**Background**

Teaching, water and works laboratories fill rows of vessels with the same amount of reagent, about 100 doses a day. Pouring into a measuring cylinder is slow and spills. They need a bottle-top dispenser: a hand pump that screws onto the reagent bottle and gives the same set dose at every stroke.

**Goals**

- Any dose from 5 to 30 mL, in whole and half millilitres, repeated until it is changed.
- 30 mL within 0.3 mL from 15 to 40 °C, once adjusted at 20 °C.
- At most 25 N on the hand with water. Changing the dose takes at most 0.4 N m in gloves, and pumping must not shift it.
- Delivery at least 170 mm from the bottle's axis, so that a beaker can stand beside a 2.5 litre bottle. Ethanol must not drip between doses.
- The outlet closes in one hand movement, shows whether it is closed, and holds 0.4 bar.
- When the pump is parked, a stray pull draws at most 0.3 mL.
- It opens for cleaning with ordinary hand tools.

**Constraints**

- Fits GL45 bottles: thread 45.3 x 4 mm, rim seated 20.6 mm inside. Takes the 8 x 6 mm FEP filling tube already in stock.
- Works under a shelf 350 mm above the bottle's rim. Weighs at most 600 g, so that the bottle stays steady.
- A careless 50 N pull, or a 50 N push with the outlet closed, breaks nothing.
- Liquids: water and ethanol.
- 10,000 a year, at a works cost of 45 euros or less.
- The maker is a laboratory-ware moulder. It cannot mould two materials in one tool, and assembly is by hand at a bench.

## Design

## Bore: between the shelf and the hand

A 30 mL dose pressed out in 3 s leaves a 2 mm nozzle at 3.2 m/s, which costs about 0.05 bar. The valves and passages add to that, so I design for 0.5 bar. The bore then sets both the hand force and the height.

A 22 mm bore has 380 mm². At 0.5 bar that is 19 N, and 30 mL needs a stroke of 78.9 mm. Half a millilitre is 1.32 mm of stroke.

A 50 N push with the outlet closed gives 50 / 380 = 0.13 N/mm², or 1.3 bar. A 50 N pull goes from the pusher through the dose stop and the housing to the base.

| Choice | Taken | Rejected, and why |
|---|---|---|
| Bore | 22 mm | 18 mm: the stroke grows by 39 mm, which counts twice when raised: 386 mm over the rim. 26 mm: 26.5 N at 0.5 bar |
| Dose stop | Spiral staircase under a ring | Screw over 300°: climbs at 38°, so a pull turns it. Screw of 4 mm pitch: 20 turns. Sliding clamp: friction alone must hold 50 N |
| Piston seal | Ground piston in honed glass | Lip seal: wears, and adds its drag to the 19 N |
| Shut-off | Quarter-turn plug | Needle valve: several turns, and its state can't be seen |

## A stop that a pull cannot turn

A step sleeve round the cylinder rises with the piston and cannot rotate, because two lugs run in grooves of the housing. Its treads are square to the axis. A volume ring carries a matching stop of six steps. Each 5° click puts the stop over treads 1.32 mm lower, so 60 clicks, or 300°, cover 0 to 30 mL.

The six contacts are each about 1.5 mm deep and 0.8 mm wide. Together they have 7.4 mm², so 50 N gives 7 N/mm². Six hooks of 28° hold the ring under the housing's rim on 71 mm².

Two acetal leaf springs, 1.55 mm thick, drop into 72 notches in the housing. I estimate 0.1 to 0.28 N m for a click.

At zero the stop lies 0.03 mm over the top treads and locks the pusher. Short ramps lead it on.

## Sealing without a wiper

The piston runs in the glass with 0.015 mm of play, on a film of liquid. A PP piston would grow by 22 x 0.00012 x 20 = 0.05 mm between 20 and 40 °C and seize. Alumina and borosilicate differ by about 0.002 mm.

The piston is hollow. Solid, it would weigh 138 g more (35.5 cm³ x 3.9 g/cm³) and take the pump to 648 g.

It lands on three pads 0.2 mm high, so less than 0.1 mL stays under it. At full lift 83 mm of it is still in the straight bore.

The PP between pads and stop is 178 mm high. It grows 178 x 0.00012 = 0.021 mm per degree, or 0.008 mL. At 40 °C that is 0.16 mL of the 0.3 mL allowed. A PP staircase would add 0.09 mL, so the sleeve is glass-filled PPS, which adds about 0.015 mL.

The piston hangs on an M10 x 1 stud in the pusher. One turn shifts the dose by 0.38 mL, with 2.5 mm of travel each way.

## Getting liquid out, and keeping it in

Both valves are 5 mm glass balls on ground alumina cones. The inlet ball falls shut by its weight. The outlet ball has a spring: 0.25 N/mm x 1 mm on 14.7 mm² opens at 0.17 bar.

The spout ends 202 mm from the axis. Its tube has a 4 mm bore, from which ethanol would run out: its Bond number is 1.4, against a limit of 0.84. A 2 mm nozzle brings it to 0.35.

The shut-off is a PTFE plug with a taper of 1 in 5. A squeezed O-ring draws it into its cone. The plug can sink 0.5 mm as it wears, if its nut is retightened. The lever lies along the spout when open and across it when shut. A tethered cap covers the tip.

## One block under everything

The base is 54 mm across. It carries the cylinder, both valves, the air vent and the housing's bayonet. Webs inside it would lock an unscrewing core for the bottle thread, so that thread is a separate insert, welded in.

Water and ethanol allow PP here. The cost aim therefore keeps fluoropolymers to small pieces.

## Making 10,000 a year

This volume pays for moulds with slides and unscrewing cores. Threads lie along the pull or across a parting line, and walls have about 0.5° of draft. With no two-material moulding, the scale ring, cap and tether are pieces of their own.

| Pieces | Material | Process, and what it asks |
|---|---|---|
| Base | PP | Moulded; outlet port drilled to size |
| Housing | PP | Moulded in split halves with a window slide; lock-screw hole tapped |
| Thread insert, piston bush, pusher; cylinder, outlet, plug and tube nuts | PP | Moulded; inner threads on unscrewing cores, outer ones in split steel |
| Volume ring, scale ring, top disc, lever | PP | Moulded; shallow beads strip, and windows in the volume ring's deck let blades form the hooks |
| Step sleeve | PPS-GF40 | Moulded along its axis; treads face the pull |
| Outlet casing, safety valve body | PP | Moulded; seat and cone bored |
| Inlet casing, ball retainer, nozzle | ETFE | Moulded; the casing's seat bored |
| Detent springs, plug washer | Acetal | Moulded in one pull |
| Support sleeve; cap; tether | PP; LDPE; TPE | Moulded; the sleeve's tip drilled |
| Cylinder | Borosilicate 3.3 | Glass lathe, anneal, hone, grind |
| Piston, valve seats | Alumina | Press, fire, grind; stock on sealing faces |
| Plug, valve washers | PTFE | Turned from rod |
| Discharge tube | FEP | Bent hot; lead-in milled |
| Outlet spring | Stainless 316 | Coiled |

Bought: O-rings 24 x 2, 8 x 1.5 and 6 x 1, an M4 x 6 set screw, an M10 x 1 lock nut and two glass balls.

## Putting it together and setting it

1. Weld the insert into the base. Screw in the inlet valve on its washer.
2. Lay in the O-ring, stand the cylinder on it and tighten its nut.
3. Turn the housing onto its bayonet and fit the lock screw. Lower in the step sleeve.
4. Fit the springs and scale ring to the volume ring, and snap it on.
5. Join piston, bush, pusher and lock nut. Insert them, screw the pusher onto the sleeve and add the top disc.
6. Fit the outlet valve with plug and lever, then spout, tether and cap.
7. Lift the disc, adjust the stud by weighing water at 20 °C, lock it and press the disc back.

## Check against the brief

| Target | Verdict |
|---|---|
| 5 to 30 mL in half millilitres | Met in the mechanism: 60 clicks x 0.5 mL = 30 mL; the scale still lacks figures to set it by |
| 30 mL within 0.3 mL | To be tested; about 0.18 mL of drift at 40 °C |
| Hand force 25 N | To be tested; 19 N at 0.5 bar, plus film drag |
| Setting torque 0.4 N m, dose held | To be tested, once the play at zero is enlarged for 15 °C |
| Reach 170 mm | Met: 202 mm |
| No drip | To be tested |
| Closes in one movement, state visible | Met: 90° |
| Holds 0.4 bar | To be tested |
| Parked pull 0.3 mL | To be tested; 0.02 mL at 20 °C, about 0.18 mL at 40 °C |
| Ordinary tools | Met: the pusher and outlet nut turn by hand, the inlet valve takes a 10 mm socket, the housing's lock screw a 2 mm key, the cylinder nut a 36 mm spanner |
| GL45, 8 x 6 mm tube | Met: 45.3 x 4 thread, land at 20.6 mm; 6.25 mm barb |
| 350 mm over the rim | Met: 308 mm raised |
| 600 g | Met: 510 g |
| 50 N pull or push | To be tested; 7 N/mm² on the treads, 0.6 N/mm² in the glass |
| Water and ethanol | Met by choice of materials; no other liquid is covered |
| About 100 doses a day | Not shown; wear of piston, valves and plug needs an endurance test |
| 45 euros | Not costed; the PP base, housing and valve body serve it, but pieces, moulds and bench time must be added up before release |

Of these weak spots I accept the last three; the first two must be mended:

- The scale has ticks but no figures, and the window shows only about six at once. Figures must still be printed on it.
- At 15 °C the housing shrinks by 5 x 0.021 = 0.11 mm, more than the play at zero, so the ring turns stiffly onto its last click and may exceed 0.4 N m. The play must grow from 0.03 to about 0.12 mm; a parked pull at 40 °C then draws about 0.22 mL.
- An estimated 3 to 8 microlitres pass the piston in each stroke at 0.5 bar, and piston and cylinder can only be replaced as a pair.
- The inlet ball needs the bottle upright.
- The pump is rinsed clean; it is not rated for an autoclave.

design.py (build123d, millimetres) builds the pieces and their assembly, and ends with product, the parts list, where each made piece names the folder of its shop programs. Its other words: bodies: what moves as one, the first standing still; joins: how the copies of a body hold; joints: a tree, each at 0 in the pose drawn; after: joints that move first; holds_by: the pair that keeps a setting, or hand, or load; loose: taken away before the rest moves; stops: copies that meet at the end of a range; springs: their two ends; order: each copy with the way it comes from, and how far; show: about six seconds of the product at work; stands: false if it is held, hung or bolted down; mounted: what a wall, door or bench holds; along: threaded on before the wire is fixed; slings: cloth or cord fast to two bodies; bends: pressed aside as the other moves; in_place: wound, tied or threaded where it sits; yearly: how many are made in a year; spec: the ratings, loads, sizes and flows of such a product; turn: leaves its place by turning. Part 1 of 2:

FILE: design.py
"""Bottle-top dispenser, 5-30 mL: a piston pump whose stroke is set by a ring over a spiral staircase."""

from math import cos, pi, radians, sin, sqrt, tan

from build123d import *


DRAFT, SHUT_OFF = 0.5, 3.5  # degrees; SHUT_OFF: where the steel of a mould shuts on steel
TAPER = tan(radians(DRAFT))
UP = (Align.CENTER, Align.CENTER, Align.MIN)

# Dose
BORE, PISTON_PLAY = 22, 0.015  # piston and cylinder are a matched pair
DOSE_MIN, DOSE_MAX, DOSE_STEP = 5, 30, 0.5  # mL
CLICK = 5  # degrees of the ring for one step
CLICKS = round(DOSE_MAX / DOSE_STEP)
RISE = 1000 * DOSE_STEP / (pi / 4 * BORE**2)
STROKE, SWING = CLICKS * RISE, CLICKS * CLICK

# Base
BASE_R, BASE_H, BAND, KNURL_TOP = 27, 49, 9, 45
FIELDS, GROOVES, GROOVE_DEPTH = 12, 6, 0.4  # knurl of base and volume ring
OUTLET_Z, BOSS_D, BOSS_X, RECESS_R, RECESS_H = 34.5, 20.5, 31, 9, 4.5
GL45_D, GL45_PITCH, GL45_DEPTH, LAND_IN, INSERT_R, INSERT_H = 45.3, 4, 20.6, 16.5, 24.8, 23  # GL45 cap
FLOOR, DECK, RISER_X, PASSAGE, VENT, PAD_H, SKIRT_R = 43.5, 3, 9.2, 3.5, 2, 0.2, 24
SPIGOT_R, SPIGOT_H, GLAND_D, GLAND_PITCH, GLAND_H = 23.5, 12, 40, 1.5, 18.5  # M40 x 1.5
GLAND_HEX, GLAND_HEX_H = 36, 7
ORING_D, ORING_CORD, ORING_GROOVE = 24, 2, 1.6  # metric O-ring 24 x 2, squeezed by a fifth
BAYONET_AT, BAYONET_ARC, BAYONET_TURN, BAYONET_H, BAYONET_R, BAYONET_RAMP = 112, 20, 30, 6, 22.2, 0.4
LOCK_D, LOCK_L, LOCK_Z, LOCK_TIP_R = 4, 6, 6, 21.5  # set screw ISO 4026 M4 x 6

# Valves
PORT_D, PORT_PITCH, PORT_DEPTH, PORT_THREAD = 12, 1, 13, 11.5  # M12 x 1
INLET_FLOOR, NOSE_R, NOSE_H = FLOOR - DECK, 5, 2
UNION_D, UNION_PITCH, UNION_X, UNION_BORE = 14, 1, 40, 10.2  # M14 x 1
FLANGE_D, FLANGE_X, FLANGE_H, SHANK_D, WELD_H, FIN_W, FIN_R, FIN_H = 12.7, 41, 3, 10.8, 4, 2.4, 5.7, 11.5
WELD_TIGHT, WELD_PILOT, TRAP_W, TRAP_H = 0.4, 0.7, 1, 0.8  # shear joint of the shank's spin weld, and its flash trap
WASHER_D, WASHER_BORE, WASHER_H = 10, 7, 1
SEAT_D, SEAT_H, SEAT_MOUTH, SEAT_ANGLE, SEAT_PRESS = 8, 4, 3, 30, 0.1
BALL_D, BALL_LIFT, CAGE_H = 5, 1.5, 6
INLET_H, INLET_HEX, INLET_HEX_H, BARB_D, SPRING_SEAT = 26, 10, 4, 6.25, 14
SPRING_D, SPRING_WIRE, SPRING_COILS, SPRING_PRELOAD = 4.4, 0.35, 8, 1
BALL_SUNK = SEAT_MOUTH / tan(radians(SEAT_ANGLE)) - BALL_D / 2 / sin(radians(SEAT_ANGLE))
SPRING_FOOT = SEAT_H - BALL_SUNK + sqrt((BALL_D / 2) ** 2 - (SPRING_D / 2 - SPRING_WIRE) ** 2)
SPRING_H = SPRING_SEAT - SPRING_FOOT

# Housing, heights from its foot, but CATCH_Z from the volume ring's lower edge
HOUSING_R, HOUSING_H, HOUSING_SEEN = 28, 176.3, 165
PANEL_ARC, PANEL_RISE = 62, 0.3
FLAT_Y, FLAT_FROM, FLAT_TO, FLAT_RAMP = 26.1, 19, 151, 3
RIBS, RIB_FIRST, RIB_PITCH, RIB_AT, RIB_RISE, RIB_BEND = 12, 21, 11.3, 49, 0.6, 22
WINDOW_Z, BEZEL_W, BEZEL_H, WINDOW_W, WINDOW_H = 159.7, 21, 10, 14, 7.6
ARROW_Z, ARROW = 144.5, 8
HOUSING_BORE_R, CHAMBER_R, CHAMBER_Z = 25, 25.6, 152
GUIDE_W, GUIDE_R, GUIDE_FLOOR, GUIDE_FOOT, LEDGE_R, LEDGE_Z = 6.2, 22.2, 23.85, 21, 18.6, 60
ROOT_ARC, RELIEF_ARC, FLAT_WALL = 32, 40, 2
TRACK_R, RIM_R, CATCH_R, CATCH_Z, CATCH_H, LUG_AT = 26.3, 27.2, 29, 3.2, 3, 155

# Volume ring, scale ring and detents, heights from the volume ring's lower edge
RING_R, RING_H, SHORT_FIELD = 31.5, 14.5, 10
RING_BORE_R, HUB_R, HUB_Z, RING_DECK = 21, 23.2, -8, 3
HOOKS, HOOK_ARC, HOOK_WINDOW_ARC, HOOK_PLAY = 6, 28, 31, 0.02
STOP_R, STOP_Z, STOP_STEPS, STOP_LEAD, ZERO_PLAY, ZERO_RAMP = 18.1, 8, 6, CLICK / 2, 0.03, 0.35
SCALE_R, SCALE_FROM, SCALE_TO, SCALE_TIGHT, KEY_ARC, KEY_H = 25.3, -12.5, 3, 0.2, 6, 2.5
LEAF_ARC, LEAF_PLAY, LEAF_T, LEAF_H, LEAF_R = 57, 0.8, 1.55, 8.2, 25.4  # LEAF_PLAY: degrees for each foot to spread as the leaf is pressed

# Plunger
PUSHER_R, PUSHER_RIM_R, PUSHER_H, PUSHER_GAP, DISC_R, DISC_T = 30.5, 35, 20, 1.5, 28.2, 2
NECK_D, NECK_PITCH, NECK_H, NECK_BORE_R, SLEEVE_BORE_R, STAIR_R = 34, 2, 11, 13.5, 15.1, 19.6  # M34 x 2
STUD_D, STUD_PITCH, STUD_H, STUD_KEY, TRIM = 10, 1, 17.5, 4, 2.5  # M10 x 1; TRIM: its travel each way
HUB_TOP, WELL_R, WELL_Z, LOCK_NUT_HEX, LOCK_NUT_H, DISC_BEAD, DISC_BEAD_Z = 13.5, 11.3, 8, 16, 5, 0.4, -1.1  # nut ISO 4035 M10 x 1
BUSH_R, BUSH_DECK, BUSH_H, BUSH_FINGERS, PISTON_WALL, PISTON_GROOVE, GROOVE_AT = 12.7, 3, 11.5, 6, 3, 0.5, 7
BUSH_TIGHT = 0.2  # the fingers' beads are drawn so far into the flank of the piston's groove
GLASS_R, GLASS_H, FOOT_R, FOOT_H, GLAND_BORE_R = 13.5, 166, 16.5, 3, 14.7

# Spout, along x from the pump's axis
COUPLING_D, COUPLING_H, COUPLING_X, COUPLING_RIBS = 17.5, 18, 30.5, 12
PLUG_X, BLOCK_BACK, BLOCK_FRONT, BLOCK_W, BLOCK_H = 67, 18, 8, 17.5, 19
LEVER_D, LEVER_H, LEVER_REACH, LEVER_W, LEVER_TIP_H, COLLAR_H = 11.5, 11.5, 24, 5, 6, 2
PLUG_D, PLUG_BORE, PLUG_TIGHT, CONE_TOP, CONE_SLOPE, BARREL_END, PLUG_SINK = 10, 3, 0.02, 5, 0.1, -4.5, 0.5  # taper 1 in 5
TAIL_D, TAIL_PITCH, TAIL_END, TAIL_THREAD, THRUST_D, THRUST_H, PLUG_NUT_H, PLUG_NUT_HEX = 8, 0.75, -11.5, 5.7, 12, 1, 4.8, 11  # M8 x 0.75
PLUG_RING_CORD, PLUG_RING_GAP, TUBE_RING_CORD, TUBE_RING_GAP = 1.5, 1.2, 1, 0.8  # metric O-rings 8 x 1.5 and 6 x 1, squeezed by a fifth
STEM_D, STEM_FLATS, STEM_H, STEM_TIGHT, STEM_GROOVE_D, STEM_GROOVE_Z, GROOVE_W = 8.5, 6.5, 9, 0.2, 7.7, 4.5, 2
FINGER_AT, FINGER_W, FINGER_H, FINGER_IN, FINGER_OUT, BUTTRESS_W = 135, 5.6, 2.5, 6.1, 8.3, 8.4
NIPPLE_H, FERRULE_X, FERRULE_R, FERRULE_H, FERRULE_SLOPE, GATE_FLAT = 12, 84, 5.3, 7.5, 1 / 6, 4.7
FERRULE_DRAW = 1  # the tube nut drives the ferrule so far into its cone; the O-ring's seat is that much deeper
TUBE_NUT_X, TUBE_NUT_H, TUBE_NUT_HEX = 76.5, 17.5, 15
TUBE_D, TUBE_WALL, SUPPORT_D, FERRULE_BORE, SUPPORT_BORE, SLOT_X = 6, 1, 9, 6.1, 6.7, 160
LEAD_IN, LEAD_IN_ANGLE = 1.2, 20  # on the discharge tube, for its O-ring (ISO 3601-2)
BEND_X, BEND_R, BEND_ANGLE, SUPPORT_END, TIP_END = 169, 28, 70, 12, 15
NOZZLE_BORE, NOZZLE_H, NOZZLE_SHANK, NOZZLE_TIGHT = 2, 4, 8, 0.2
CAP_FLANGE_D, CAP_D, CAP_H, CAP_TIGHT = 17, 8, 16, 0.12
EYE_X, EYE_D, EYE_W, EYE_TIGHT, TETHER_D, TETHER_DIP = 115, 13, 2.2, 0.3, 1.5, 11
KNOB_AT, KNOB_D, KNOB_H, KNOB_TIGHT, BARB_Z, LIP_T, LIP_H = 6.4, 2.6, 1.8, 0.3, 3, 0.55, 3

# Places, from the underside of the base
RING_Z = BASE_H + HOUSING_SEEN
PUSHER_Z = RING_Z + RING_H + PUSHER_GAP
SLEEVE_Z = BASE_H + LEDGE_Z + 1  # the piston lands before the sleeve does
PISTON_TOP = PUSHER_Z - TRIM - BUSH_DECK
PISTON_H = PISTON_TOP - FLOOR - PAD_H
INLET_Z = INLET_FLOOR - WASHER_H
OUTLET_X = BOSS_X - PORT_DEPTH + WASHER_H
OUTLET_H = PLUG_X - BLOCK_BACK + WELD_H - OUTLET_X
PLUG_NUT_Z = BARREL_END - THRUST_H - PLUG_RING_GAP
TUBE_RING_X = FERRULE_X - 0.7
TUBE_X = PLUG_X + BLOCK_FRONT
BEND_CENTRE = Vector(BEND_X, 0, -BEND_R)
BEND_END = BEND_CENTRE + Vector(sin(radians(BEND_ANGLE)), 0, cos(radians(BEND_ANGLE))) * BEND_R
TIP_WAY = Vector(cos(radians(BEND_ANGLE)), 0, -sin(radians(BEND_ANGLE)))
CAP_PLANE = Plane(BEND_END + TIP_WAY * SUPPORT_END, x_dir=(0, 1, 0), z_dir=TIP_WAY)
STAND = 11.5  # the cap hangs this far below the base


def revolved(points, start=0, arc=360):
    """An outline of (r, z) turned about Z through arc degrees from start."""
    with BuildPart() as body:
        with BuildSketch(Plane.XZ.rotated((0, 0, start))):
            Polygon(*points, align=None)
        revolve(axis=Axis.Z, revolution_arc=arc)
    return body.part


def sector(r0, r1, z0, z1, start=0, arc=360):
    return revolved([(r0, z0), (r1, z0), (r1, z1), (r0, z1)], start, arc)


def hanging_rib(r0, r1, z0, z1, start, arc, draft=2 * DRAFT):
    """A sector that narrows by the draft from z1 down to z0."""
    return extrude(sector(r0, r1, z0, z1, start, arc).faces().sort_by(Axis.Z)[-1], z0 - z1, taper=draft, mode=Mode.PRIVATE)


def vee(r, z0, z1, width, depth, lean=0):
    """A V-groove on +X with its root at r, opening outward (inward if depth is negative); lean moves its top outward."""
    with BuildPart() as groove:
        with BuildSketch(Plane.XY.offset(z0)):
            Polygon((r, 0), (r + 1.1 * depth, -0.55 * width), (r + 1.1 * depth, 0.55 * width), align=None)
        extrude(amount=z1 - z0, dir=(tan(radians(lean)), 0, 1))
    return groove.part


def plug_r(z):
    """Radius of the safety valve's cone at height z."""
    return PLUG_D / 2 - (CONE_TOP - z) * CONE_SLOPE


def spout_path(start, end):
    """The centre line of the discharge tube, from x = start to end beyond the bend."""
    with BuildLine() as path:
        Line((start, 0, 0), (BEND_X, 0, 0))
        TangentArc((BEND_X, 0, 0), BEND_END, tangent=(1, 0, 0))
        if end:
            Line(BEND_END, BEND_END + TIP_WAY * end)
    return path.wire()


def shoulder_pocket():
    """Cores the base from above over the outlet port; the housing's foot covers it"""
    with BuildPart() as pocket:
        add(revolved([(SPIGOT_R, FLOOR - 2), (SPIGOT_R + 1.4, FLOOR - 2), (SPIGOT_R + 1.6, BASE_H + SPIGOT_H), (SPIGOT_R - 0.2, BASE_H + SPIGOT_H)]))
        with BuildSketch(Plane.XY.offset(FLOOR - 2)), Locations((SPIGOT_R, 0)):
            Rectangle(10, UNION_BORE + 1)
        extrude(amount=BASE_H, taper=-1, mode=Mode.INTERSECT)
    return pocket.part


def make_base(stock=0):
    """Valve block. stock: left in the outlet port for the drill."""
    top, ceiling, mouth = BASE_H + SPIGOT_H, FLOOR - DECK, INLET_FLOOR - PORT_DEPTH
    under_seal, port_r, web = ceiling - 1.2, PORT_D / 2, UNION_BORE / 2 + 2.5
    with BuildPart() as base:
        with BuildSketch(Plane.XZ) as section:
            Polygon((INSERT_R, 0), (BASE_R - 0.5, 0), (BASE_R, 0.5), (BASE_R, BASE_H - 0.5), (BASE_R - 0.5, BASE_H),
                    (SPIGOT_R, BASE_H), (SPIGOT_R, top - 0.6), (SPIGOT_R - 0.6, top), (GLAND_D / 2, top), (GLAND_D / 2, FLOOR),
                    (2, FLOOR), (2, INLET_FLOOR), (WASHER_D / 2 + 0.1, INLET_FLOOR), (WASHER_D / 2 + 0.3, mouth + PORT_THREAD), (port_r, mouth + PORT_THREAD),
                    (port_r, mouth), (port_r + 2.8, mouth), (port_r + 3, under_seal), (LAND_IN - 1, under_seal), (LAND_IN + 0.5, ceiling),
                    (SKIRT_R - 0.2, ceiling), (SKIRT_R, INSERT_H), (INSERT_R - INSERT_H * TAPER, INSERT_H), align=None)
            fillet(section.vertices().filter_by(lambda v: v.Y == under_seal), 1)
        revolve(axis=Axis.Z)
        add(revolved([(GLAND_D / 2 + 2, ceiling), (SKIRT_R - 0.2, ceiling), (SKIRT_R - 0.3, BASE_H - DECK), (GLAND_D / 2 + 2.1, BASE_H - DECK)], 22, 316),
            mode=Mode.SUBTRACT)  # coring under the shoulder
        groove = vee(BASE_R - GROOVE_DEPTH, BAND, KNURL_TOP, 1.1, GROOVE_DEPTH)
        add([groove.rotate(Axis.Z, 360 / FIELDS * f + 2.9 * (g - (GROOVES - 1) / 2)) for f in range(FIELDS) for g in range(GROOVES)], mode=Mode.SUBTRACT)
        # Webs round the outlet port and its passage
        for half, x0, x1 in ((web, LAND_IN - 1, SKIRT_R + 0.5), (4, port_r + 1, LAND_IN)):
            with BuildSketch(Plane.YZ.offset(x0)):
                with BuildLine():
                    Polyline((-half, OUTLET_Z), (-half - 0.2, ceiling + 1), (half + 0.2, ceiling + 1), (half, OUTLET_Z))
                    ThreePointArc((half, OUTLET_Z), (0, OUTLET_Z - half), (-half, OUTLET_Z))
                make_face()
            extrude(amount=x1 - x0)
        with Locations(Plane((SKIRT_R, 0, OUTLET_Z), z_dir=(1, 0, 0))):
            Cone(BOSS_D / 2 + 0.2, BOSS_D / 2, BOSS_X - SKIRT_R, align=UP)
        fillet(base.faces().sort_by(Axis.X)[-1].edges(), 0.6)
        add(shoulder_pocket(), mode=Mode.SUBTRACT)
        # The boss is a collar round the outlet nut; inside it stands the union's nipple with two keyways
        port, union_r = Pos(0, 0, OUTLET_Z) * Rot(0, 90, 0), UNION_D / 2
        add(port * revolved([(union_r, BOSS_X - RECESS_H), (RECESS_R - 0.1, BOSS_X - RECESS_H), (RECESS_R, BOSS_X), (union_r, BOSS_X)]), mode=Mode.SUBTRACT)
        add(port * revolved([(0, BOSS_X), (union_r, BOSS_X), (union_r, UNION_X - 0.6), (union_r - 0.6, UNION_X), (0, UNION_X)]))
        with Locations(port * Pos(0, 0, UNION_X)):
            Hole(UNION_BORE / 2 - stock, UNION_X - BOSS_X + PORT_DEPTH - stock)
            Hole(PASSAGE / 2, UNION_X - RISER_X + PASSAGE / 2)
        with BuildSketch(Plane(port).offset(UNION_X)):
            Circle(FIN_R + 0.1)
            Rectangle(FIN_W + 0.15, UNION_D, mode=Mode.INTERSECT)
        extrude(amount=-FIN_H, mode=Mode.SUBTRACT)
        # Outlet riser, vent, O-ring groove and the three pads that the piston lands on
        with Locations((RISER_X, 0, OUTLET_Z)):
            Cylinder(PASSAGE / 2 - 0.15, FLOOR - OUTLET_Z, align=UP, mode=Mode.SUBTRACT)
        with Locations(Plane((-BASE_R, 0, OUTLET_Z), z_dir=(1, 0, 0))):
            Cylinder(VENT / 2, BASE_R - SKIRT_R + 1, align=UP, mode=Mode.SUBTRACT)
        add(sector(ORING_D / 2 - 0.4, ORING_D / 2 + ORING_CORD + 0.2, FLOOR - ORING_GROOVE, FLOOR), mode=Mode.SUBTRACT)
        with Locations((0, 0, FLOOR)), PolarLocations(BORE / 2 - 3, 3, 60):
            Cylinder(2, PAD_H, align=UP)
        # Bayonet slots, whose ramps draw the housing down as it turns anticlockwise, and the lock screw's pocket
        roof, entry = BASE_H + BAYONET_H, BAYONET_AT - BAYONET_TURN
        with BuildPart(mode=Mode.PRIVATE) as slot:
            with BuildSketch(Plane.YZ.rotated((0, 0, BAYONET_AT))):
                Polygon((-5, BASE_H), (10, BASE_H), (10, roof), (2, roof), (-5, roof + BAYONET_RAMP), align=None)
            extrude(amount=BASE_R)
            add(sector(BAYONET_R - 0.15, SPIGOT_R + 1, BASE_H, top, entry, BAYONET_TURN + BAYONET_ARC), mode=Mode.INTERSECT)
            add(sector(BAYONET_R - 0.15, SPIGOT_R + 1, BASE_H, top, entry - 2, BAYONET_ARC + 4))
        with PolarLocations(0, 2):
            add(slot.part, mode=Mode.SUBTRACT)
        with Locations(Plane((-LOCK_TIP_R, 0, BASE_H + LOCK_Z), z_dir=(-1, 0, 0))):
            Cylinder(LOCK_D / 2 + 0.15, LOCK_L, align=UP, mode=Mode.SUBTRACT)
    return base.part


def make_thread_insert():
    """Carries the GL45 thread and the land for the bottle's rim; spin-welded into the base"""
    thread_r = GL45_D / 2
    return revolved([(thread_r + 0.8, 0), (INSERT_R, 0), (INSERT_R - INSERT_H * TAPER, INSERT_H), (LAND_IN - 0.1, INSERT_H), (LAND_IN, GL45_DEPTH),
                     (thread_r, GL45_DEPTH), (thread_r, 0.8)])


def make_cylinder():
    """Borosilicate barrel with a foot flange and a flared mouth"""
    r = BORE / 2
    return revolved([(r, 0), (FOOT_R, 0), (FOOT_R, FOOT_H), (GLASS_R, FOOT_H + FOOT_R - GLASS_R), (GLASS_R, GLASS_H - 4),
                     (GLASS_R + 0.8, GLASS_H), (r + 1, GLASS_H), (r, GLASS_H - 4)])


def make_cylinder_nut():
    """Presses the cylinder's foot onto the O-ring by its cone; its hexagon stands above the base, for a spanner"""
    r, bore, top = GLAND_D / 2, GLAND_BORE_R, GLAND_H + GLAND_HEX_H
    cone_top = FOOT_H + FOOT_R - bore
    with BuildPart() as nut:
        with BuildSketch(Plane.XZ):
            Polygon((FOOT_R + 0.5, 1), (r - 0.8, 1), (r, 1.8), (r, top), (bore + 1.4, top), (bore + 1.2, cone_top + 2),
                    (bore, cone_top + 1.5), (bore, cone_top), (FOOT_R + 0.4, FOOT_H - 0.4), align=None)
        revolve(axis=Axis.Z)
        with BuildSketch(Plane.XY.offset(GLAND_H)):
            Circle(r + 1)
            RegularPolygon(GLAND_HEX / 2, 6, major_radius=False, rotation=30, mode=Mode.SUBTRACT)
        extrude(amount=GLAND_HEX_H, mode=Mode.SUBTRACT)
    return nut.part


def make_oring(bore, cord):
    with BuildPart() as ring:
        Torus((bore + cord) / 2, cord / 2)
    return ring.part


def make_lock_screw():
    with BuildPart() as screw:
        Cylinder(LOCK_D / 2, LOCK_L, align=(Align.CENTER, Align.CENTER, Align.MAX))
        chamfer(screw.edges().group_by(Axis.Z)[0], 0.45)
        with BuildSketch():
            RegularPolygon(LOCK_D / 4, 6, major_radius=False)
        extrude(amount=-2.5, mode=Mode.SUBTRACT)
    return screw.part


def make_lock_nut():
    with BuildPart() as nut:
        with BuildSketch():
            RegularPolygon(LOCK_NUT_HEX / 2, 6, major_radius=False)
            Circle(STUD_D / 2, mode=Mode.SUBTRACT)
        extrude(amount=LOCK_NUT_H)
    return nut.part


def make_housing(tapped=True):
    """Its back is plain but for the lock screw's hole"""
    catch, foot_r = HOUSING_SEEN + CATCH_Z, HOUSING_BORE_R - CHAMBER_Z * TAPER
    rim_r = CHAMBER_R + (HOUSING_H - CHAMBER_Z) * TAPER
    with BuildPart() as housing:
        with BuildSketch(Plane.XZ):
            Polygon((0, 0), (HOUSING_R - 0.5, 0), (HOUSING_R, 0.5), (HOUSING_R, catch), (CATCH_R, catch), (CATCH_R, catch + 0.8),
                    (HOUSING_R - 0.1, catch + CATCH_H), (RIM_R, catch + CATCH_H), (RIM_R, HOUSING_H), (0, HOUSING_H), align=None)
        revolve(axis=Axis.Z)
        add(sector(HOUSING_R - 1, HOUSING_R + PANEL_RISE, 0.5, HOUSING_SEEN - 0.1, -PANEL_ARC / 2, PANEL_ARC))  # front panel
        # Grip ribs: arcs of a smaller radius, which run out at both ends
        with BuildPart(mode=Mode.PRIVATE) as rib:
            Torus(RIB_BEND - 0.9, 0.9, major_angle=60, rotation=(0, 0, -30), align=None)
        for at in (RIB_AT, -RIB_AT):
            with Locations(*[Rot(0, 0, at) * Pos(HOUSING_R + RIB_RISE - RIB_BEND, 0, RIB_FIRST + k * RIB_PITCH) for k in range(RIBS)]):
                add(rib.part)
        with BuildSketch(Plane.YZ):  # finger flats
            Polygon((FLAT_Y, FLAT_FROM), (HOUSING_R + 0.1, FLAT_FROM - FLAT_RAMP), (HOUSING_R + 0.1, FLAT_TO + FLAT_RAMP), (FLAT_Y, FLAT_TO), align=None)
            mirror(about=Plane.YZ)
        extrude(amount=HOUSING_R, both=True, mode=Mode.SUBTRACT)
        add(revolved([(0, CHAMBER_Z), (CHAMBER_R, CHAMBER_Z), (rim_r, HOUSING_H), (0, HOUSING_H)]), mode=Mode.SUBTRACT)
        with BuildPart(mode=Mode.SUBTRACT):  # the bore is flat behind the finger flats
            Cone(foot_r, HOUSING_BORE_R, CHAMBER_Z, align=UP)
            with BuildSketch(Plane.YZ):
                Polygon((FLAT_Y - FLAT_WALL - (CHAMBER_Z - GUIDE_FOOT) * TAPER, GUIDE_FOOT), (FLAT_Y, GUIDE_FOOT), (FLAT_Y, CHAMBER_Z), (FLAT_Y - FLAT_WALL, CHAMBER_Z), align=None)
                mirror(about=Plane.YZ)
            extrude(amount=HOUSING_R, both=True, mode=Mode.SUBTRACT)
        # Window in its bezel, and the index under it
        with BuildSketch(Plane.YZ.offset(CHAMBER_R - 2)):
            with Locations((0, WINDOW_Z)):
                Rectangle(WINDOW_W, WINDOW_H)
        extrude(amount=6, taper=-1, mode=Mode.SUBTRACT)
        with BuildSketch(Plane.YZ.offset(CHAMBER_R - 2)):
            with Locations((0, WINDOW_Z)):
                Rectangle(BEZEL_W, BEZEL_H)
        add(extrude(amount=6, mode=Mode.PRIVATE) & sector(HOUSING_R - 0.8, HOUSING_R + 1, CHAMBER_Z, HOUSING_H, -45, 90), mode=Mode.SUBTRACT)
        with BuildSketch(Plane.YZ.offset(HOUSING_R - 0.2)):
            Polygon((-ARROW / 2, ARROW_Z), (ARROW / 2, ARROW_Z), (0, ARROW_Z + ARROW), align=None)
        extrude(amount=1, mode=Mode.SUBTRACT)
        # Guide ribs: the sleeve's lugs run between them, and their ledges carry it while the pusher is off
        with BuildPart(mode=Mode.PRIVATE) as guide:
            with BuildSketch(Plane.XZ):
                Polygon((LEDGE_R - (LEDGE_Z - GUIDE_FOOT) * TAPER, GUIDE_FOOT), (HOUSING_BORE_R, GUIDE_FOOT), (HOUSING_BORE_R, CHAMBER_Z), (GUIDE_R, CHAMBER_Z),
                        (GUIDE_R - (CHAMBER_Z - LEDGE_Z) * TAPER, LEDGE_Z), (LEDGE_R, LEDGE_Z), align=None)
            extrude(amount=GUIDE_W, both=True)
            with BuildSketch(Plane.YZ):
                Polygon((GUIDE_W / 2, 0), (GUIDE_W / 2 + 1.5 + CHAMBER_Z * TAPER, 0), (GUIDE_W / 2 + 1.5, CHAMBER_Z), (GUIDE_W / 2, CHAMBER_Z), align=None)
                mirror(about=Plane.YZ)
            extrude(amount=HOUSING_R, mode=Mode.INTERSECT)
            root_foot, root_top = (r * cos(radians(ROOT_ARC / 2)) for r in (foot_r + GUIDE_FOOT * TAPER, HOUSING_BORE_R))
            with BuildSketch(Plane.XZ.offset(GUIDE_W / 2)):  # a flat at the ribs' root
                Polygon((root_foot, GUIDE_FOOT), (HOUSING_BORE_R, GUIDE_FOOT), (HOUSING_BORE_R, CHAMBER_Z), (root_top, CHAMBER_Z), align=None)
            mirror(extrude(amount=5), about=Plane.XZ)
            with Locations((GUIDE_FLOOR, 0, GUIDE_FOOT)):  # a straight bead for the lug's end
                Box(2, 1, CHAMBER_Z - GUIDE_FOOT, align=(Align.MIN, Align.CENTER, Align.MIN))
        with PolarLocations(0, 2):
            add(guide.part)
        with PolarLocations(0, 4):
            add(revolved([(0, 0), (foot_r + 0.55, 0), (foot_r + 0.35, GUIDE_FOOT), (0, GUIDE_FOOT)], -RELIEF_ARC / 2, RELIEF_ARC), mode=Mode.SUBTRACT)
        # Detent track, end stop of the ring and bayonet lugs
        with PolarLocations(0, 360 // CLICK):
            add(vee(TRACK_R - 0.1, HOUSING_SEEN + SCALE_TO, HOUSING_H + 1, 1.9, -0.5, lean=1), mode=Mode.SUBTRACT)
        add(sector(RIM_R - 0.5, CATCH_R, catch, HOUSING_H, LUG_AT, 350 - SWING))
        lug = sector(BAYONET_R, foot_r + 1, 0, BAYONET_H, 0, BAYONET_ARC)
        lead_in = Rot(0, 0, BAYONET_ARC) * Pos(BAYONET_R, 0, BAYONET_H) * Box(6, 1, 1, rotation=(45, 0, 0), mode=Mode.PRIVATE)
        with PolarLocations(0, 2, BAYONET_AT):
            add(lug - lead_in)
        if tapped:
            with Locations(Plane((-HOUSING_R, 0, LOCK_Z), z_dir=(-1, 0, 0))):
                Hole(LOCK_D / 2, LOCK_L)
    return housing.part


def make_step_sleeve():
    """Carries the piston; each tread of its staircase is one step of the dose"""
    stair, neck = RING_Z + STOP_Z - SLEEVE_Z, PUSHER_Z - SLEEVE_Z
    shoulder, top, last = stair + 2, neck + NECK_H, CLICKS + STOP_STEPS
    with BuildPart() as sleeve:
        add([sector(0, STAIR_R + 3, 0, stair - k * RISE - ZERO_PLAY * (k <= STOP_STEPS), -(k + 1) * CLICK, CLICK) for k in range(last)])
        add(sector(0, STAIR_R + 3, 0, stair - last * RISE, 0, 360 - last * CLICK))
        for k in range(STOP_STEPS):  # ramps lead the ring's stop onto the treads that lock the plunger at zero
            tread = stair - k * RISE - ZERO_PLAY
            with BuildSketch(Plane.YZ.rotated((0, 0, -(k + 1) * CLICK)).offset(NECK_BORE_R)):
                Polygon((0, tread), (-0.5, tread - ZERO_RAMP), (-0.5, tread - 2), (0, tread - 2), align=None)
            extrude(amount=STAIR_R + 2 - NECK_BORE_R)
        with BuildSketch(Plane.YZ.offset(NECK_BORE_R)):  # draft on the tall riser
            Polygon((-0.5, 0), (stair * TAPER, 0), (0, stair - ZERO_PLAY), (-0.5, stair - ZERO_PLAY), align=None)
        extrude(amount=STAIR_R + 2 - NECK_BORE_R)
        Cone(STAIR_R + stair * TAPER, STAIR_R, stair, align=UP, mode=Mode.INTERSECT)
        add(revolved([(0, 0), (NECK_D / 2 + neck * TAPER, 0), (NECK_D / 2, neck), (NECK_D / 2, top - 0.8), (NECK_D / 2 - 0.8, top), (0, top)]))
        with BuildSketch():  # lugs, cored from below
            Rectangle(2 * GUIDE_FLOOR - 0.3, GUIDE_W - 0.3)
        extrude(amount=8, taper=DRAFT)
        with BuildSketch():
            Rectangle(2 * (HOUSING_BORE_R - 3.3), 2)
        extrude(amount=6, taper=2 * DRAFT, mode=Mode.SUBTRACT)
        add(revolved([(0, 0), (SLEEVE_BORE_R + shoulder * TAPER, 0), (SLEEVE_BORE_R, shoulder), (NECK_BORE_R + 0.15, shoulder + 1),
                      (NECK_BORE_R, top), (0, top)]), mode=Mode.SUBTRACT)
    return sleeve.part


def hook_windows():
    """Openings in the volume ring's deck, under the pusher, through which the mould forms the hooks' square faces"""
    hook = CATCH_Z - HOOK_PLAY
    window = hanging_rib(RIM_R + 0.1, RING_R, hook, RING_H, -HOOK_WINDOW_ARC / 2, HOOK_WINDOW_ARC, SHUT_OFF)
    window &= revolved([(0, hook), (CATCH_R + 0.3, hook), (CATCH_R + 0.5, RING_H), (0, RING_H)])
    return [window.rotate(Axis.Z, k * 360 / HOOKS) for k in range(HOOKS)]


def make_volume_ring():
    deck, skirt_r, bead_r = RING_H - RING_DECK, CATCH_R + 0.3, HOUSING_R + 0.15
    with BuildPart() as ring:
        with BuildSketch(Plane.XZ) as section:
            Polygon((skirt_r, 0), (RING_R, 0), (RING_R - 0.25, RING_H), (RING_BORE_R, RING_H), (RING_BORE_R + 0.2, HUB_Z),
                    (HUB_R - 0.8, HUB_Z), (HUB_R - 0.25, HUB_Z + 1), (HUB_R - 0.1, SCALE_TO), (HUB_R, deck),
                    (skirt_r - 0.12, deck), align=None)
            outer = section.vertices().sort_by(Axis.X)[-2:].sort_by(Axis.Y)
            fillet(outer[1], 1.5)
            fillet(section.vertices().sort_by(Axis.X)[-1], 1)
        revolve(axis=Axis.Z)
        with PolarLocations(0, HOOKS):  # hooks under the housing's catch
            add(revolved([(skirt_r, 0), (skirt_r, CATCH_Z - HOOK_PLAY), (bead_r, CATCH_Z - HOOK_PLAY), (bead_r, 1.8)], -HOOK_ARC / 2, HOOK_ARC))
        add(hook_windows(), mode=Mode.SUBTRACT)
        for f in range(FIELDS):  # every third field of the knurl is short
            foot = 1.2 if f % 3 else RING_H - SHORT_FIELD
            groove = vee(RING_R - GROOVE_DEPTH - foot * 0.25 / RING_H, foot, RING_H + 1, 1.1, GROOVE_DEPTH, lean=-1)
            add([groove.rotate(Axis.Z, 360 / FIELDS * f + 2.4 * (g - (GROOVES - 1) / 2)) for g in range(GROOVES)], mode=Mode.SUBTRACT)
        # Stepped stop, end-stop rib, pockets of the detents and key of the scale ring
        stop = hanging_rib(STOP_R - 0.1, HUB_R - 1, STOP_Z - (STOP_STEPS - 1) * RISE, RING_H, -STOP_STEPS * CLICK - STOP_LEAD, STOP_STEPS * CLICK)
        add(stop - [sector(0, HUB_R, HUB_Z, STOP_Z - k * RISE, -(k + 1) * CLICK - STOP_LEAD, (k + 2) * CLICK) for k in range(STOP_STEPS - 1)])
        add(sector(RIM_R + 0.2, skirt_r + 0.5, CATCH_Z + CATCH_H + 0.5, deck + 1, LUG_AT - 10, 10))
        for at in (90, 270):
            for start in (at + LEAF_ARC / 2 + LEAF_PLAY, at - LEAF_ARC / 2 - LEAF_PLAY - 4):
                add(hanging_rib(HUB_R - 1, SCALE_R, SCALE_TO, deck + 0.5, start, 4))
        add(hanging_rib(HUB_R - 1, SCALE_R, SCALE_TO - KEY_H, deck + 0.5, 180 - KEY_ARC / 2, KEY_ARC))
    return ring.part


def make_scale_ring():
    """Shows in the window: a tick for each step from 5 mL, a long one for zero and for every 5 mL."""
    window, foot_r, bore_r = WINDOW_Z - HOUSING_SEEN, SCALE_R - 0.1, HUB_R - SCALE_TIGHT / 2
    with BuildPart() as ring:
        with BuildSketch(Plane.XZ):
            Polygon((HUB_R - 0.1, SCALE_FROM), (foot_r, SCALE_FROM), (SCALE_R + 0.15, SCALE_TO), (bore_r - 0.1, SCALE_TO), (bore_r - 0.25, HUB_Z + 1), align=None)
        revolve(axis=Axis.Z)
        ticks = [vee(foot_r - 0.25, SCALE_FROM, window + end, 0.8, 0.3, lean=2 * DRAFT) for end in (-1.5, 1)]
        add([ticks[k % 10 == 0].rotate(Axis.Z, k * CLICK) for k in (0, *range(round(DOSE_MIN / DOSE_STEP), CLICKS + 1))], mode=Mode.SUBTRACT)
        add(sector(HUB_R - 1, SCALE_R + 1, SCALE_TO - KEY_H - 0.2, SCALE_TO, 180 - KEY_ARC / 2 + 0.3, KEY_ARC - 0.6), mode=Mode.SUBTRACT)  # keyway
    return ring.part


def make_detent_spring():
    """A bowed leaf on two feet; its nose, with a lead-in at each end, is drawn 0.3 into the notch that it presses"""
    with BuildPart() as leaf:
        add(sector(HUB_R, LEAF_R, 0, LEAF_H, -LEAF_ARC / 2, LEAF_ARC))
        span = 2 * HUB_R * sin(radians(LEAF_ARC / 2 - 3))
        add(sector(0, LEAF_R - LEAF_T, 0, LEAF_H) & Box(2 * LEAF_R, span, LEAF_H, align=UP, mode=Mode.PRIVATE), mode=Mode.SUBTRACT)
        with Locations((LEAF_R, 0, 0)):
            add(revolved([(0, 0), (0.3, 0), (1, 1.5), (1, LEAF_H - 1.5), (0.3, LEAF_H), (0, LEAF_H)]))
    return leaf.part


def make_piston(stock=0):
    """Hollow alumina plunger that floats in the bore on a film of liquid"""
    r, top, flank = (BORE - PISTON_PLAY) / 2, PISTON_H, PISTON_H - GROOVE_AT
    root = r - PISTON_GROOVE
    return revolved([(0, -stock), (r - 0.3 - stock, -stock), (r + stock, 0.3 + stock), (r + stock, flank - 4 - stock), (root, flank - 3.5), (root, flank - PISTON_GROOVE),
                     (r + stock, flank + stock), (r + stock, top - 2 - 2.5 * stock), (r - 0.8, top), (r - PISTON_WALL, top), (r - PISTON_WALL, 5),
                     (r - PISTON_WALL - 1, 4), (0, 4)])


def make_piston_bush():
    """Its fingers wedge the piston up against its deck. Its stud screws into the pusher, and turning it calibrates the dose. Origin on the piston's top"""
    r, top = (BORE - PISTON_PLAY) / 2, BUSH_DECK + STUD_H
    bead, flank, stud_r = r - PISTON_GROOVE, BUSH_TIGHT - GROOVE_AT, STUD_D / 2
    with BuildPart() as bush:
        with BuildSketch(Plane.XZ):
            Polygon((2.2, 0), (r, 0), (r + 0.07, flank + 0.07), (bead, flank - PISTON_GROOVE), (bead, -GROOVE_AT - 1.5), (r + 0.4, -BUSH_H), (BUSH_R, -BUSH_H),
                    (BUSH_R, BUSH_DECK), (stud_r, BUSH_DECK), (stud_r, top - 0.6), (stud_r - 0.6, top), (2, top), (2, top - 8), align=None)
        revolve(axis=Axis.Z)
        with BuildSketch(Plane.XY.offset(-BUSH_H)):
            with PolarLocations(r + 1, BUSH_FINGERS):
                Rectangle(6, 1.6)
        extrude(amount=BUSH_H, taper=1, mode=Mode.SUBTRACT)
        with BuildSketch(Plane.XY.offset(top - 6)):
            RegularPolygon(STUD_KEY / 2 + 0.03, 6, major_radius=False)
        extrude(amount=6, taper=-DRAFT, mode=Mode.SUBTRACT)
    return bush.part


def make_pusher():
    """Screws down hard on the sleeve's neck; the well in its hub holds the piston's stud and lock nut"""
    seat, stud_r = PUSHER_H - DISC_T, STUD_D / 2
    with BuildPart() as pusher:
        with BuildSketch(Plane.XZ) as section:
            with BuildLine():
                Polyline((PUSHER_RIM_R - 3, PUSHER_H), (DISC_R + 0.1, PUSHER_H), (DISC_R + 0.05, seat), (DISC_R + DISC_BEAD + 0.1, seat - 0.6),
                         (DISC_R + DISC_BEAD + 0.05, seat - 6), (DISC_R - 0.3, 8), (DISC_R - 0.5, 2.5), (NECK_D / 2 + 3, 2.5), (NECK_D / 2 + 2.7, HUB_TOP),
                         (WELL_R + 0.1, HUB_TOP), (WELL_R, WELL_Z), (stud_r, WELL_Z), (stud_r, 0), (stud_r + 2.7, 0), (stud_r + 2.8, WELL_Z - 2.5),
                         (NECK_BORE_R - 0.3, WELL_Z - 2.5), (NECK_BORE_R - 0.2, NECK_H), (NECK_D / 2, NECK_H), (NECK_D / 2, 0.8), (NECK_D / 2 + 0.8, 0), (PUSHER_R - 1.4, 0))
                RadiusArc((PUSHER_R - 1.4, 0), (PUSHER_R - 0.2, 1.2), -1.2)
                wall = Line((PUSHER_R - 0.2, 1.2), (PUSHER_R, 8))
                TangentArc(wall @ 1, (PUSHER_R + 1.6, 11.8), tangent=wall % 1)
                rim = JernArc((PUSHER_RIM_R - 3, PUSHER_H), (1, 0), 3, -135)
                Line((PUSHER_R + 1.6, 11.8), rim @ 1)
            make_face()
            fillet(section.vertices().filter_by(lambda v: v.Y in (2.5, HUB_TOP) and v.X > NECK_D / 2), 1)
        revolve(axis=Axis.Z)
        with BuildSketch(Plane.XY.offset(2)):  # ribs under the disc's skirt
            with PolarLocations(DISC_R, 6):
                Rectangle(3.4, 1.6)
        extrude(amount=seat - 5.2, taper=DRAFT)
    return pusher.part


def make_top_disc():
    """Its skirt snaps under the pusher's lip and its ring rests on the hub; a blade in the notch at the back lifts it for calibration"""
    hub, ring_r, bead_r = HUB_TOP - PUSHER_H + DISC_T, WELL_R + 2.5, DISC_R + DISC_BEAD + 0.05
    with BuildPart() as disc:
        with BuildSketch(Plane.XZ):
            Polygon((0, 0), (ring_r, 0), (ring_r + 0.1, hub), (ring_r + 1.3, hub), (ring_r + 1.4, 0), (DISC_R - 1.6, 0), (DISC_R - 1.5, -3), (DISC_R - 0.2, -3),
                    (bead_r, DISC_BEAD_Z), (bead_r, -0.6), (DISC_R, 0), (DISC_R, DISC_T - 0.3), (DISC_R - 0.3, DISC_T), (0, DISC_T), align=None)
        revolve(axis=Axis.Z)
        add(sector(DISC_R - 1.7, DISC_R + 1, -3, DISC_T, 131, 8), mode=Mode.SUBTRACT)
        split(bisect_by=Plane.YZ.offset(DISC_R + 0.01), keep=Keep.BOTTOM)  # a flat on the bead keeps the gate's vestige clear of the pusher
    return disc.part


def make_inlet_casing(seat_d=SEAT_D):
    """Origin on the face that bears on the washer; the barbed spigot takes a filling tube of FEP 8 x 6"""
    hexagon, floor = PORT_DEPTH + 0.5, CAGE_H + SEAT_H
    with BuildPart() as casing:
        with BuildSketch(Plane.XZ):
            Polygon((0, 0), (NOSE_R, 0), (NOSE_R, NOSE_H - 1), (PORT_D / 2, NOSE_H), (PORT_D / 2, hexagon), (BARB_D / 2, hexagon),
                    (3, INLET_H - 4), (BARB_D / 2, INLET_H - 4), (2.8, INLET_H), (0, INLET_H), align=None)
        revolve(axis=Axis.Z)
        with BuildSketch(Plane.XY.offset(hexagon)):
            RegularPolygon(INLET_HEX / 2, 6, major_radius=False)
        extrude(amount=INLET_HEX_H, taper=DRAFT)
        add(revolved([(0, 0), (SEAT_D / 2 + 0.2, 0), (SEAT_D / 2 + 0.1, CAGE_H - 0.5), (seat_d / 2, CAGE_H), (seat_d / 2, floor),
                      (PASSAGE / 2, floor), (PASSAGE / 2 + 0.25, INLET_H), (0, INLET_H)]), mode=Mode.SUBTRACT)
    return casing.part


def make_outlet_casing(seat_d=SEAT_D):
    """Origin on the face that bears on the washer. Two fins key it in the base, the outlet nut bears on its flange, and its shank is welded into the safety valve"""
    r, flange = WASHER_D / 2, FLANGE_X - OUTLET_X
    with BuildPart() as casing:
        with BuildSketch(Plane.XZ):
            Polygon((seat_d / 2, 0), (r - 0.15, 0), (r, 0.4), (r, flange), (FLANGE_D / 2, flange), (FLANGE_D / 2, flange + FLANGE_H), (SHANK_D / 2, flange + FLANGE_H),
                    (SHANK_D / 2, OUTLET_H), (1.8, OUTLET_H), (1.6, SPRING_SEAT), (SPRING_D / 2 + 0.2, SPRING_SEAT), (SPRING_D / 2 + 0.3, SPRING_SEAT - 2),
                    (3.5, SPRING_SEAT - 3.5), (3.6, SEAT_H), (seat_d / 2, SEAT_H), align=None)
        revolve(axis=Axis.Z)
        with BuildPart():
            with BuildSketch(Plane.XZ):
                Polygon((-FIN_W / 2, flange), (-FIN_W / 2, flange - FIN_H + 1), (-0.5, flange - FIN_H), (0.5, flange - FIN_H), (FIN_W / 2, flange - FIN_H + 1),
                        (FIN_W / 2, flange), align=None)
            extrude(amount=FIN_R, both=True)
            add(sector(r - 0.5, FIN_R, 0, flange), mode=Mode.INTERSECT)
    return casing.part


def make_seat(stock=0):
    """Alumina ring with a ground cone for the ball"""
    r, mouth = (SEAT_D + SEAT_PRESS) / 2 + stock, SEAT_MOUTH - stock
    cone = (mouth - PASSAGE / 2) / tan(radians(SEAT_ANGLE))
    return revolved([(PASSAGE / 2, 0), (r - 0.2, 0), (r, 0.4), (r, SEAT_H - 0.3), (r - 0.15, SEAT_H), (mouth, SEAT_H), (PASSAGE / 2, SEAT_H - cone)])


def make_ball():
    with BuildPart() as ball:
        Sphere(BALL_D / 2)
    return ball.part


def make_retainer():
    """Three arms that guide the inlet ball and end its lift"""
    with BuildPart() as star:
        with BuildSketch():
            with PolarLocations(SEAT_D / 4, 3):
                Rectangle(SEAT_D / 2, 1.3)
            Circle(SEAT_D / 2, mode=Mode.INTERSECT)
        extrude(amount=CAGE_H)
        Cone(BALL_D / 2 + 0.3, BALL_D / 2 + 0.2, BALL_D / 2 - BALL_SUNK + BALL_LIFT, align=UP, mode=Mode.SUBTRACT)
    return star.part


def make_spring():
    """The room that the coil fills."""
    return sector(SPRING_D / 2 - SPRING_WIRE, SPRING_D / 2, 0, SPRING_H)


def make_washer():
    """Drawn at its free thickness; tightening squeezes it by a few hundredths"""
    return sector(WASHER_BORE / 2, WASHER_D / 2, 0, WASHER_H)


def make_outlet_nut():
    """Union nut, captive between the outlet casing's flange and the safety valve"""
    r, lip = COUPLING_D / 2 - 0.5, FLANGE_X + FLANGE_H - COUPLING_X
    with BuildPart() as nut:
        Cone(r, r - COUPLING_H * TAPER, COUPLING_H, align=UP)
        with PolarLocations(r - 0.5, COUPLING_RIBS):
            Cone(1, 1 - COUPLING_H * TAPER, COUPLING_H, align=UP)
        add(revolved([(0, 0), (UNION_D / 2, 0), (UNION_D / 2, lip - 2), (FLANGE_D / 2 + 0.15, lip - 1.5), (FLANGE_D / 2 + 0.12, lip), (SHANK_D / 2 + 0.1, lip),
                      (SHANK_D / 2 + 0.15, COUPLING_H), (0, COUPLING_H)]), mode=Mode.SUBTRACT)
    return nut.part


def make_valve_body(stock=0):
    """Origin where the plug's axis crosses the passage. stock: left in the plug's cone for boring."""
    top, side, nipple = BLOCK_H / 2, BLOCK_W / 2, BLOCK_FRONT + NIPPLE_H
    weld, socket = WELD_H - BLOCK_BACK, TUBE_D / 2
    pilot, melt_r = WELD_PILOT - BLOCK_BACK, (SHANK_D - WELD_TIGHT) / 2
    with BuildPart() as body:
        with BuildSketch(Plane.XZ):
            Polygon((-BLOCK_BACK, top), (-BLOCK_BACK, 3.5 - top), (2 - BLOCK_BACK, -top), (BLOCK_FRONT - 5.5, -top), (BLOCK_FRONT, 3.5 - top), (BLOCK_FRONT, top), align=None)
        extrude(amount=side, both=True)
        with BuildSketch():
            with Locations(((BLOCK_FRONT - BLOCK_BACK) / 2, 0)):
                RectangleRounded(BLOCK_BACK + BLOCK_FRONT, BLOCK_W, 0.6)
        extrude(amount=top, both=True, taper=DRAFT, mode=Mode.INTERSECT)
        with Locations((0, 0, -top)):
            Cone(BLOCK_FRONT - 0.2, BLOCK_FRONT - 0.1, 5, align=UP)
        add(revolved([(0, 0), (PORT_D / 2, 0), (PORT_D / 2, nipple - 0.6), (PORT_D / 2 - 0.6, nipple), (0, nipple)]).rotate(Axis.Y, 90))
        with BuildSketch(Plane.XY.offset(top)):  # coring from above
            with Locations((6.3 - BLOCK_BACK, 0)):
                RectangleRounded(9, BLOCK_W - 3.6, 0.6)
        extrude(amount=-2.5, taper=1, mode=Mode.SUBTRACT)
        with BuildSketch(Plane.XY.offset(-top)):  # coring from below, round the passage and in the front corners
            with Locations((weld + 5, 0)):
                RectangleRounded(6.4, BLOCK_W - 3.6, 0.6)
        pocket = extrude(amount=BLOCK_H - 4.5, taper=1, mode=Mode.PRIVATE) - Cone(BLOCK_FRONT - 0.3, BLOCK_FRONT, BLOCK_H, mode=Mode.PRIVATE)
        with BuildSketch(Plane.YZ):
            with BuildLine():
                Polyline((-4, 0), (-4.2, top), (4.2, top), (4, 0))
                ThreePointArc((4, 0), (0, -4), (-4, 0))
            make_face()
        add(pocket - extrude(amount=-BLOCK_BACK, mode=Mode.PRIVATE), mode=Mode.SUBTRACT)
        with Locations((BLOCK_FRONT - 2.3, 0, -top)), GridLocations(0, BLOCK_W - 5, 1, 2):
            Cone(1.05, 0.9, BLOCK_H - 5.5, align=UP, mode=Mode.SUBTRACT)
        with BuildSketch(Plane.XY.offset(top).rotated((0, 0, FINGER_AT))):  # the quarter turn of the lever's finger
            with Locations((-FINGER_W / 2, -FINGER_W / 2)):
                Rectangle(BLOCK_W, BLOCK_W, align=Align.MIN)
            Circle(FINGER_OUT + 0.2, mode=Mode.INTERSECT)
            Circle(FINGER_IN - 0.2, mode=Mode.SUBTRACT)
        extrude(amount=-FINGER_H - PLUG_SINK, taper=DRAFT, mode=Mode.SUBTRACT)
        # Plug's cone and the recess of its nut; socket of the outlet casing, passage, tube socket, O-ring seat and the ferrule's cone
        mouth = plug_r(CONE_TOP + 1) - stock
        add(revolved([(0, -top), (6.6, -top), (6.5, BARREL_END), (plug_r(BARREL_END) - stock, BARREL_END), (mouth, CONE_TOP + 1), (mouth + stock / 2, top), (0, top)]),
            mode=Mode.SUBTRACT)
        ring, ring_r, cone = TUBE_RING_X - PLUG_X - 0.7 - FERRULE_DRAW, socket + TUBE_RING_GAP, FERRULE_X - PLUG_X - 0.5
        add(revolved([(0, -BLOCK_BACK), (SHANK_D / 2, -BLOCK_BACK), (SHANK_D / 2, pilot), (melt_r, pilot + 0.3), (melt_r, weld + TRAP_H), (melt_r - TRAP_W, weld + TRAP_H),
                      (melt_r - TRAP_W, weld), (PLUG_BORE / 2 + 0.15, weld), (PLUG_BORE / 2, 0), (PLUG_BORE / 2 + 0.1, BLOCK_FRONT),
                      (socket - 0.1, BLOCK_FRONT), (socket - 0.1, ring - 1), (socket + 0.1, ring), (ring_r, ring), (ring_r, cone),
                      (ring_r + (nipple - cone) * FERRULE_SLOPE, nipple), (0, nipple)]).rotate(Axis.Y, 90), mode=Mode.SUBTRACT)
    return body.part

def make_plug():
    """Cross-drilled PTFE cone; only its collar is seen. Its tail is threaded, with flats for the washer; its stem is grooved for the lever's bead"""
    neck, collar, tail_r = BLOCK_H / 2 + PLUG_SINK, BLOCK_H / 2 + COLLAR_H, TAIL_D / 2
    r = (PLUG_D + PLUG_TIGHT) / 2
    with BuildPart() as plug:
        with BuildSketch(Plane.XZ):
            Polygon((0, TAIL_END), (tail_r - 0.5, TAIL_END), (tail_r, TAIL_END + 0.5), (tail_r, CONE_TOP - (r - tail_r) / CONE_SLOPE), (r, CONE_TOP),
                    (r, neck), (LEVER_D / 2, neck), (LEVER_D / 2, collar), (STEM_D / 2, collar),
                    (STEM_D / 2 - STEM_H * TAPER, collar + STEM_H), (0, collar + STEM_H), align=None)
        revolve(axis=Axis.Z)
        add(sector(STEM_GROOVE_D / 2, PLUG_D, collar + STEM_GROOVE_Z, collar + STEM_GROOVE_Z + GROOVE_W), mode=Mode.SUBTRACT)
        with Locations((0, 0, collar), (0, 0, BARREL_END + PLUG_SINK - STEM_H)), PolarLocations(STEM_FLATS / 2, 2):
            Box(STEM_D, STEM_D, STEM_H, align=(Align.MIN, Align.CENTER, Align.MIN), mode=Mode.SUBTRACT)
        Cylinder(PLUG_BORE / 2, LEVER_D, rotation=(0, 90, 0), mode=Mode.SUBTRACT)
    return plug.part


def make_plug_washer():
    """Turns with the plug, so that the nut is not worked loose"""
    with BuildPart() as washer:
        Cylinder(THRUST_D / 2, THRUST_H, align=UP)
        with BuildSketch():
            Circle(TAIL_D / 2 + 0.2)
            Rectangle(STEM_FLATS + 0.1, THRUST_D, mode=Mode.INTERSECT)
        extrude(amount=THRUST_H, mode=Mode.SUBTRACT)
    return washer.part


def make_plug_nut():
    """Draws the plug into its cone through an O-ring, which follows wear. Origin on its top face"""
    with BuildPart() as nut:
        with BuildSketch():
            RegularPolygon(PLUG_NUT_HEX / 2, 6, major_radius=False)
        extrude(amount=-PLUG_NUT_H, taper=DRAFT)
        Hole(TAIL_D / 2)
    return nut.part


def make_lever():
    r = LEVER_D / 2
    with BuildPart() as lever:
        with BuildSketch():
            with Locations((LEVER_REACH / 2, 0)):
                SlotOverall(LEVER_REACH, LEVER_W)
        extrude(amount=LEVER_H, taper=2)
        with BuildSketch(Plane.XZ):
            Polygon((0, 0), (LEVER_REACH + 1, 0), (LEVER_REACH + 1, LEVER_TIP_H - 0.8), (0, LEVER_H + 0.6), align=None)
        extrude(amount=LEVER_W, both=True, mode=Mode.INTERSECT)
        Box(r - 1.5, LEVER_W + 1, 2 * LEVER_H, align=(Align.MIN, Align.CENTER, Align.MIN), mode=Mode.SUBTRACT)
        slope = lever.faces().filter_by(lambda f: f.normal_at().Z > 0.9)
        fillet(slope.edges().filter_by(lambda e: e.center().X > r), 1)
        Cone(r, r - 0.2, LEVER_H, align=UP)
        fillet(lever.edges().group_by(Axis.Z)[-1], 0.5)
        # Behind the hub a buttress, its foot and the stop finger under it
        for z, height, width, inner, outer in ((0, LEVER_H - 2.5, BUTTRESS_W, r - 1, FINGER_OUT), (0, PLUG_SINK - COLLAR_H, BUTTRESS_W, FINGER_IN - 0.1, FINGER_OUT),
                                               (PLUG_SINK - COLLAR_H, -FINGER_H - PLUG_SINK, FINGER_W, FINGER_IN, FINGER_OUT - 0.05)):
            with BuildSketch(Plane.XY.offset(z).rotated((0, 0, FINGER_AT))):
                Rectangle(LEVER_D, width, align=(Align.MIN, Align.CENTER))
                Circle(outer, mode=Mode.INTERSECT)
                Circle(inner, mode=Mode.SUBTRACT)
            extrude(amount=height, taper=DRAFT)
        with BuildSketch():  # coring of the handle
            with Locations((r + 9.5, 0)):
                SlotOverall(12, 1.8)
        extrude(amount=LEVER_TIP_H - 1.5, taper=1, mode=Mode.SUBTRACT)
        # Tight socket for the stem and its flats, with a bead that lies in the stem's groove
        mouth, bead, depth = (STEM_D - STEM_TIGHT) / 2, STEM_GROOVE_Z + GROOVE_W, STEM_H + 0.3
        socket = revolved([(0, 0), (mouth + 0.3, 0), (mouth, 0.6), (mouth - 0.04, bead - 1.8), (mouth - 0.2, bead - 0.4), (mouth - 0.06, bead),
                           (mouth - depth * TAPER, depth), (0, depth)])
        with BuildSketch():
            Rectangle(STEM_FLATS + 0.06, LEVER_D)
        add(extrude(amount=depth, taper=DRAFT, mode=Mode.PRIVATE) & socket, mode=Mode.SUBTRACT)
    return lever.part


def make_tube_nut():
    lip = FERRULE_X + FERRULE_H - TUBE_NUT_X
    with BuildPart() as nut:
        with BuildSketch(Plane.XZ) as section:
            Polygon((PORT_D / 2, 0), (8.3, 0), (8.15, TUBE_NUT_H - 3), (5.7, TUBE_NUT_H), (SUPPORT_D / 2 + 0.15, TUBE_NUT_H), (SUPPORT_D / 2 + 0.15, lip),
                    (FERRULE_R + 0.1, lip), (FERRULE_R + 0.15, lip - 3), (PORT_D / 2, lip - 3.5), align=None)
            fillet(section.vertices().filter_by(lambda v: v.Y == TUBE_NUT_H - 3), 5)
        revolve(axis=Axis.Z)
        with BuildSketch():
            RegularPolygon(TUBE_NUT_HEX / 2 + 0.15, 6, major_radius=False)
        extrude(amount=TUBE_NUT_H, taper=DRAFT, mode=Mode.INTERSECT)
    return nut.part
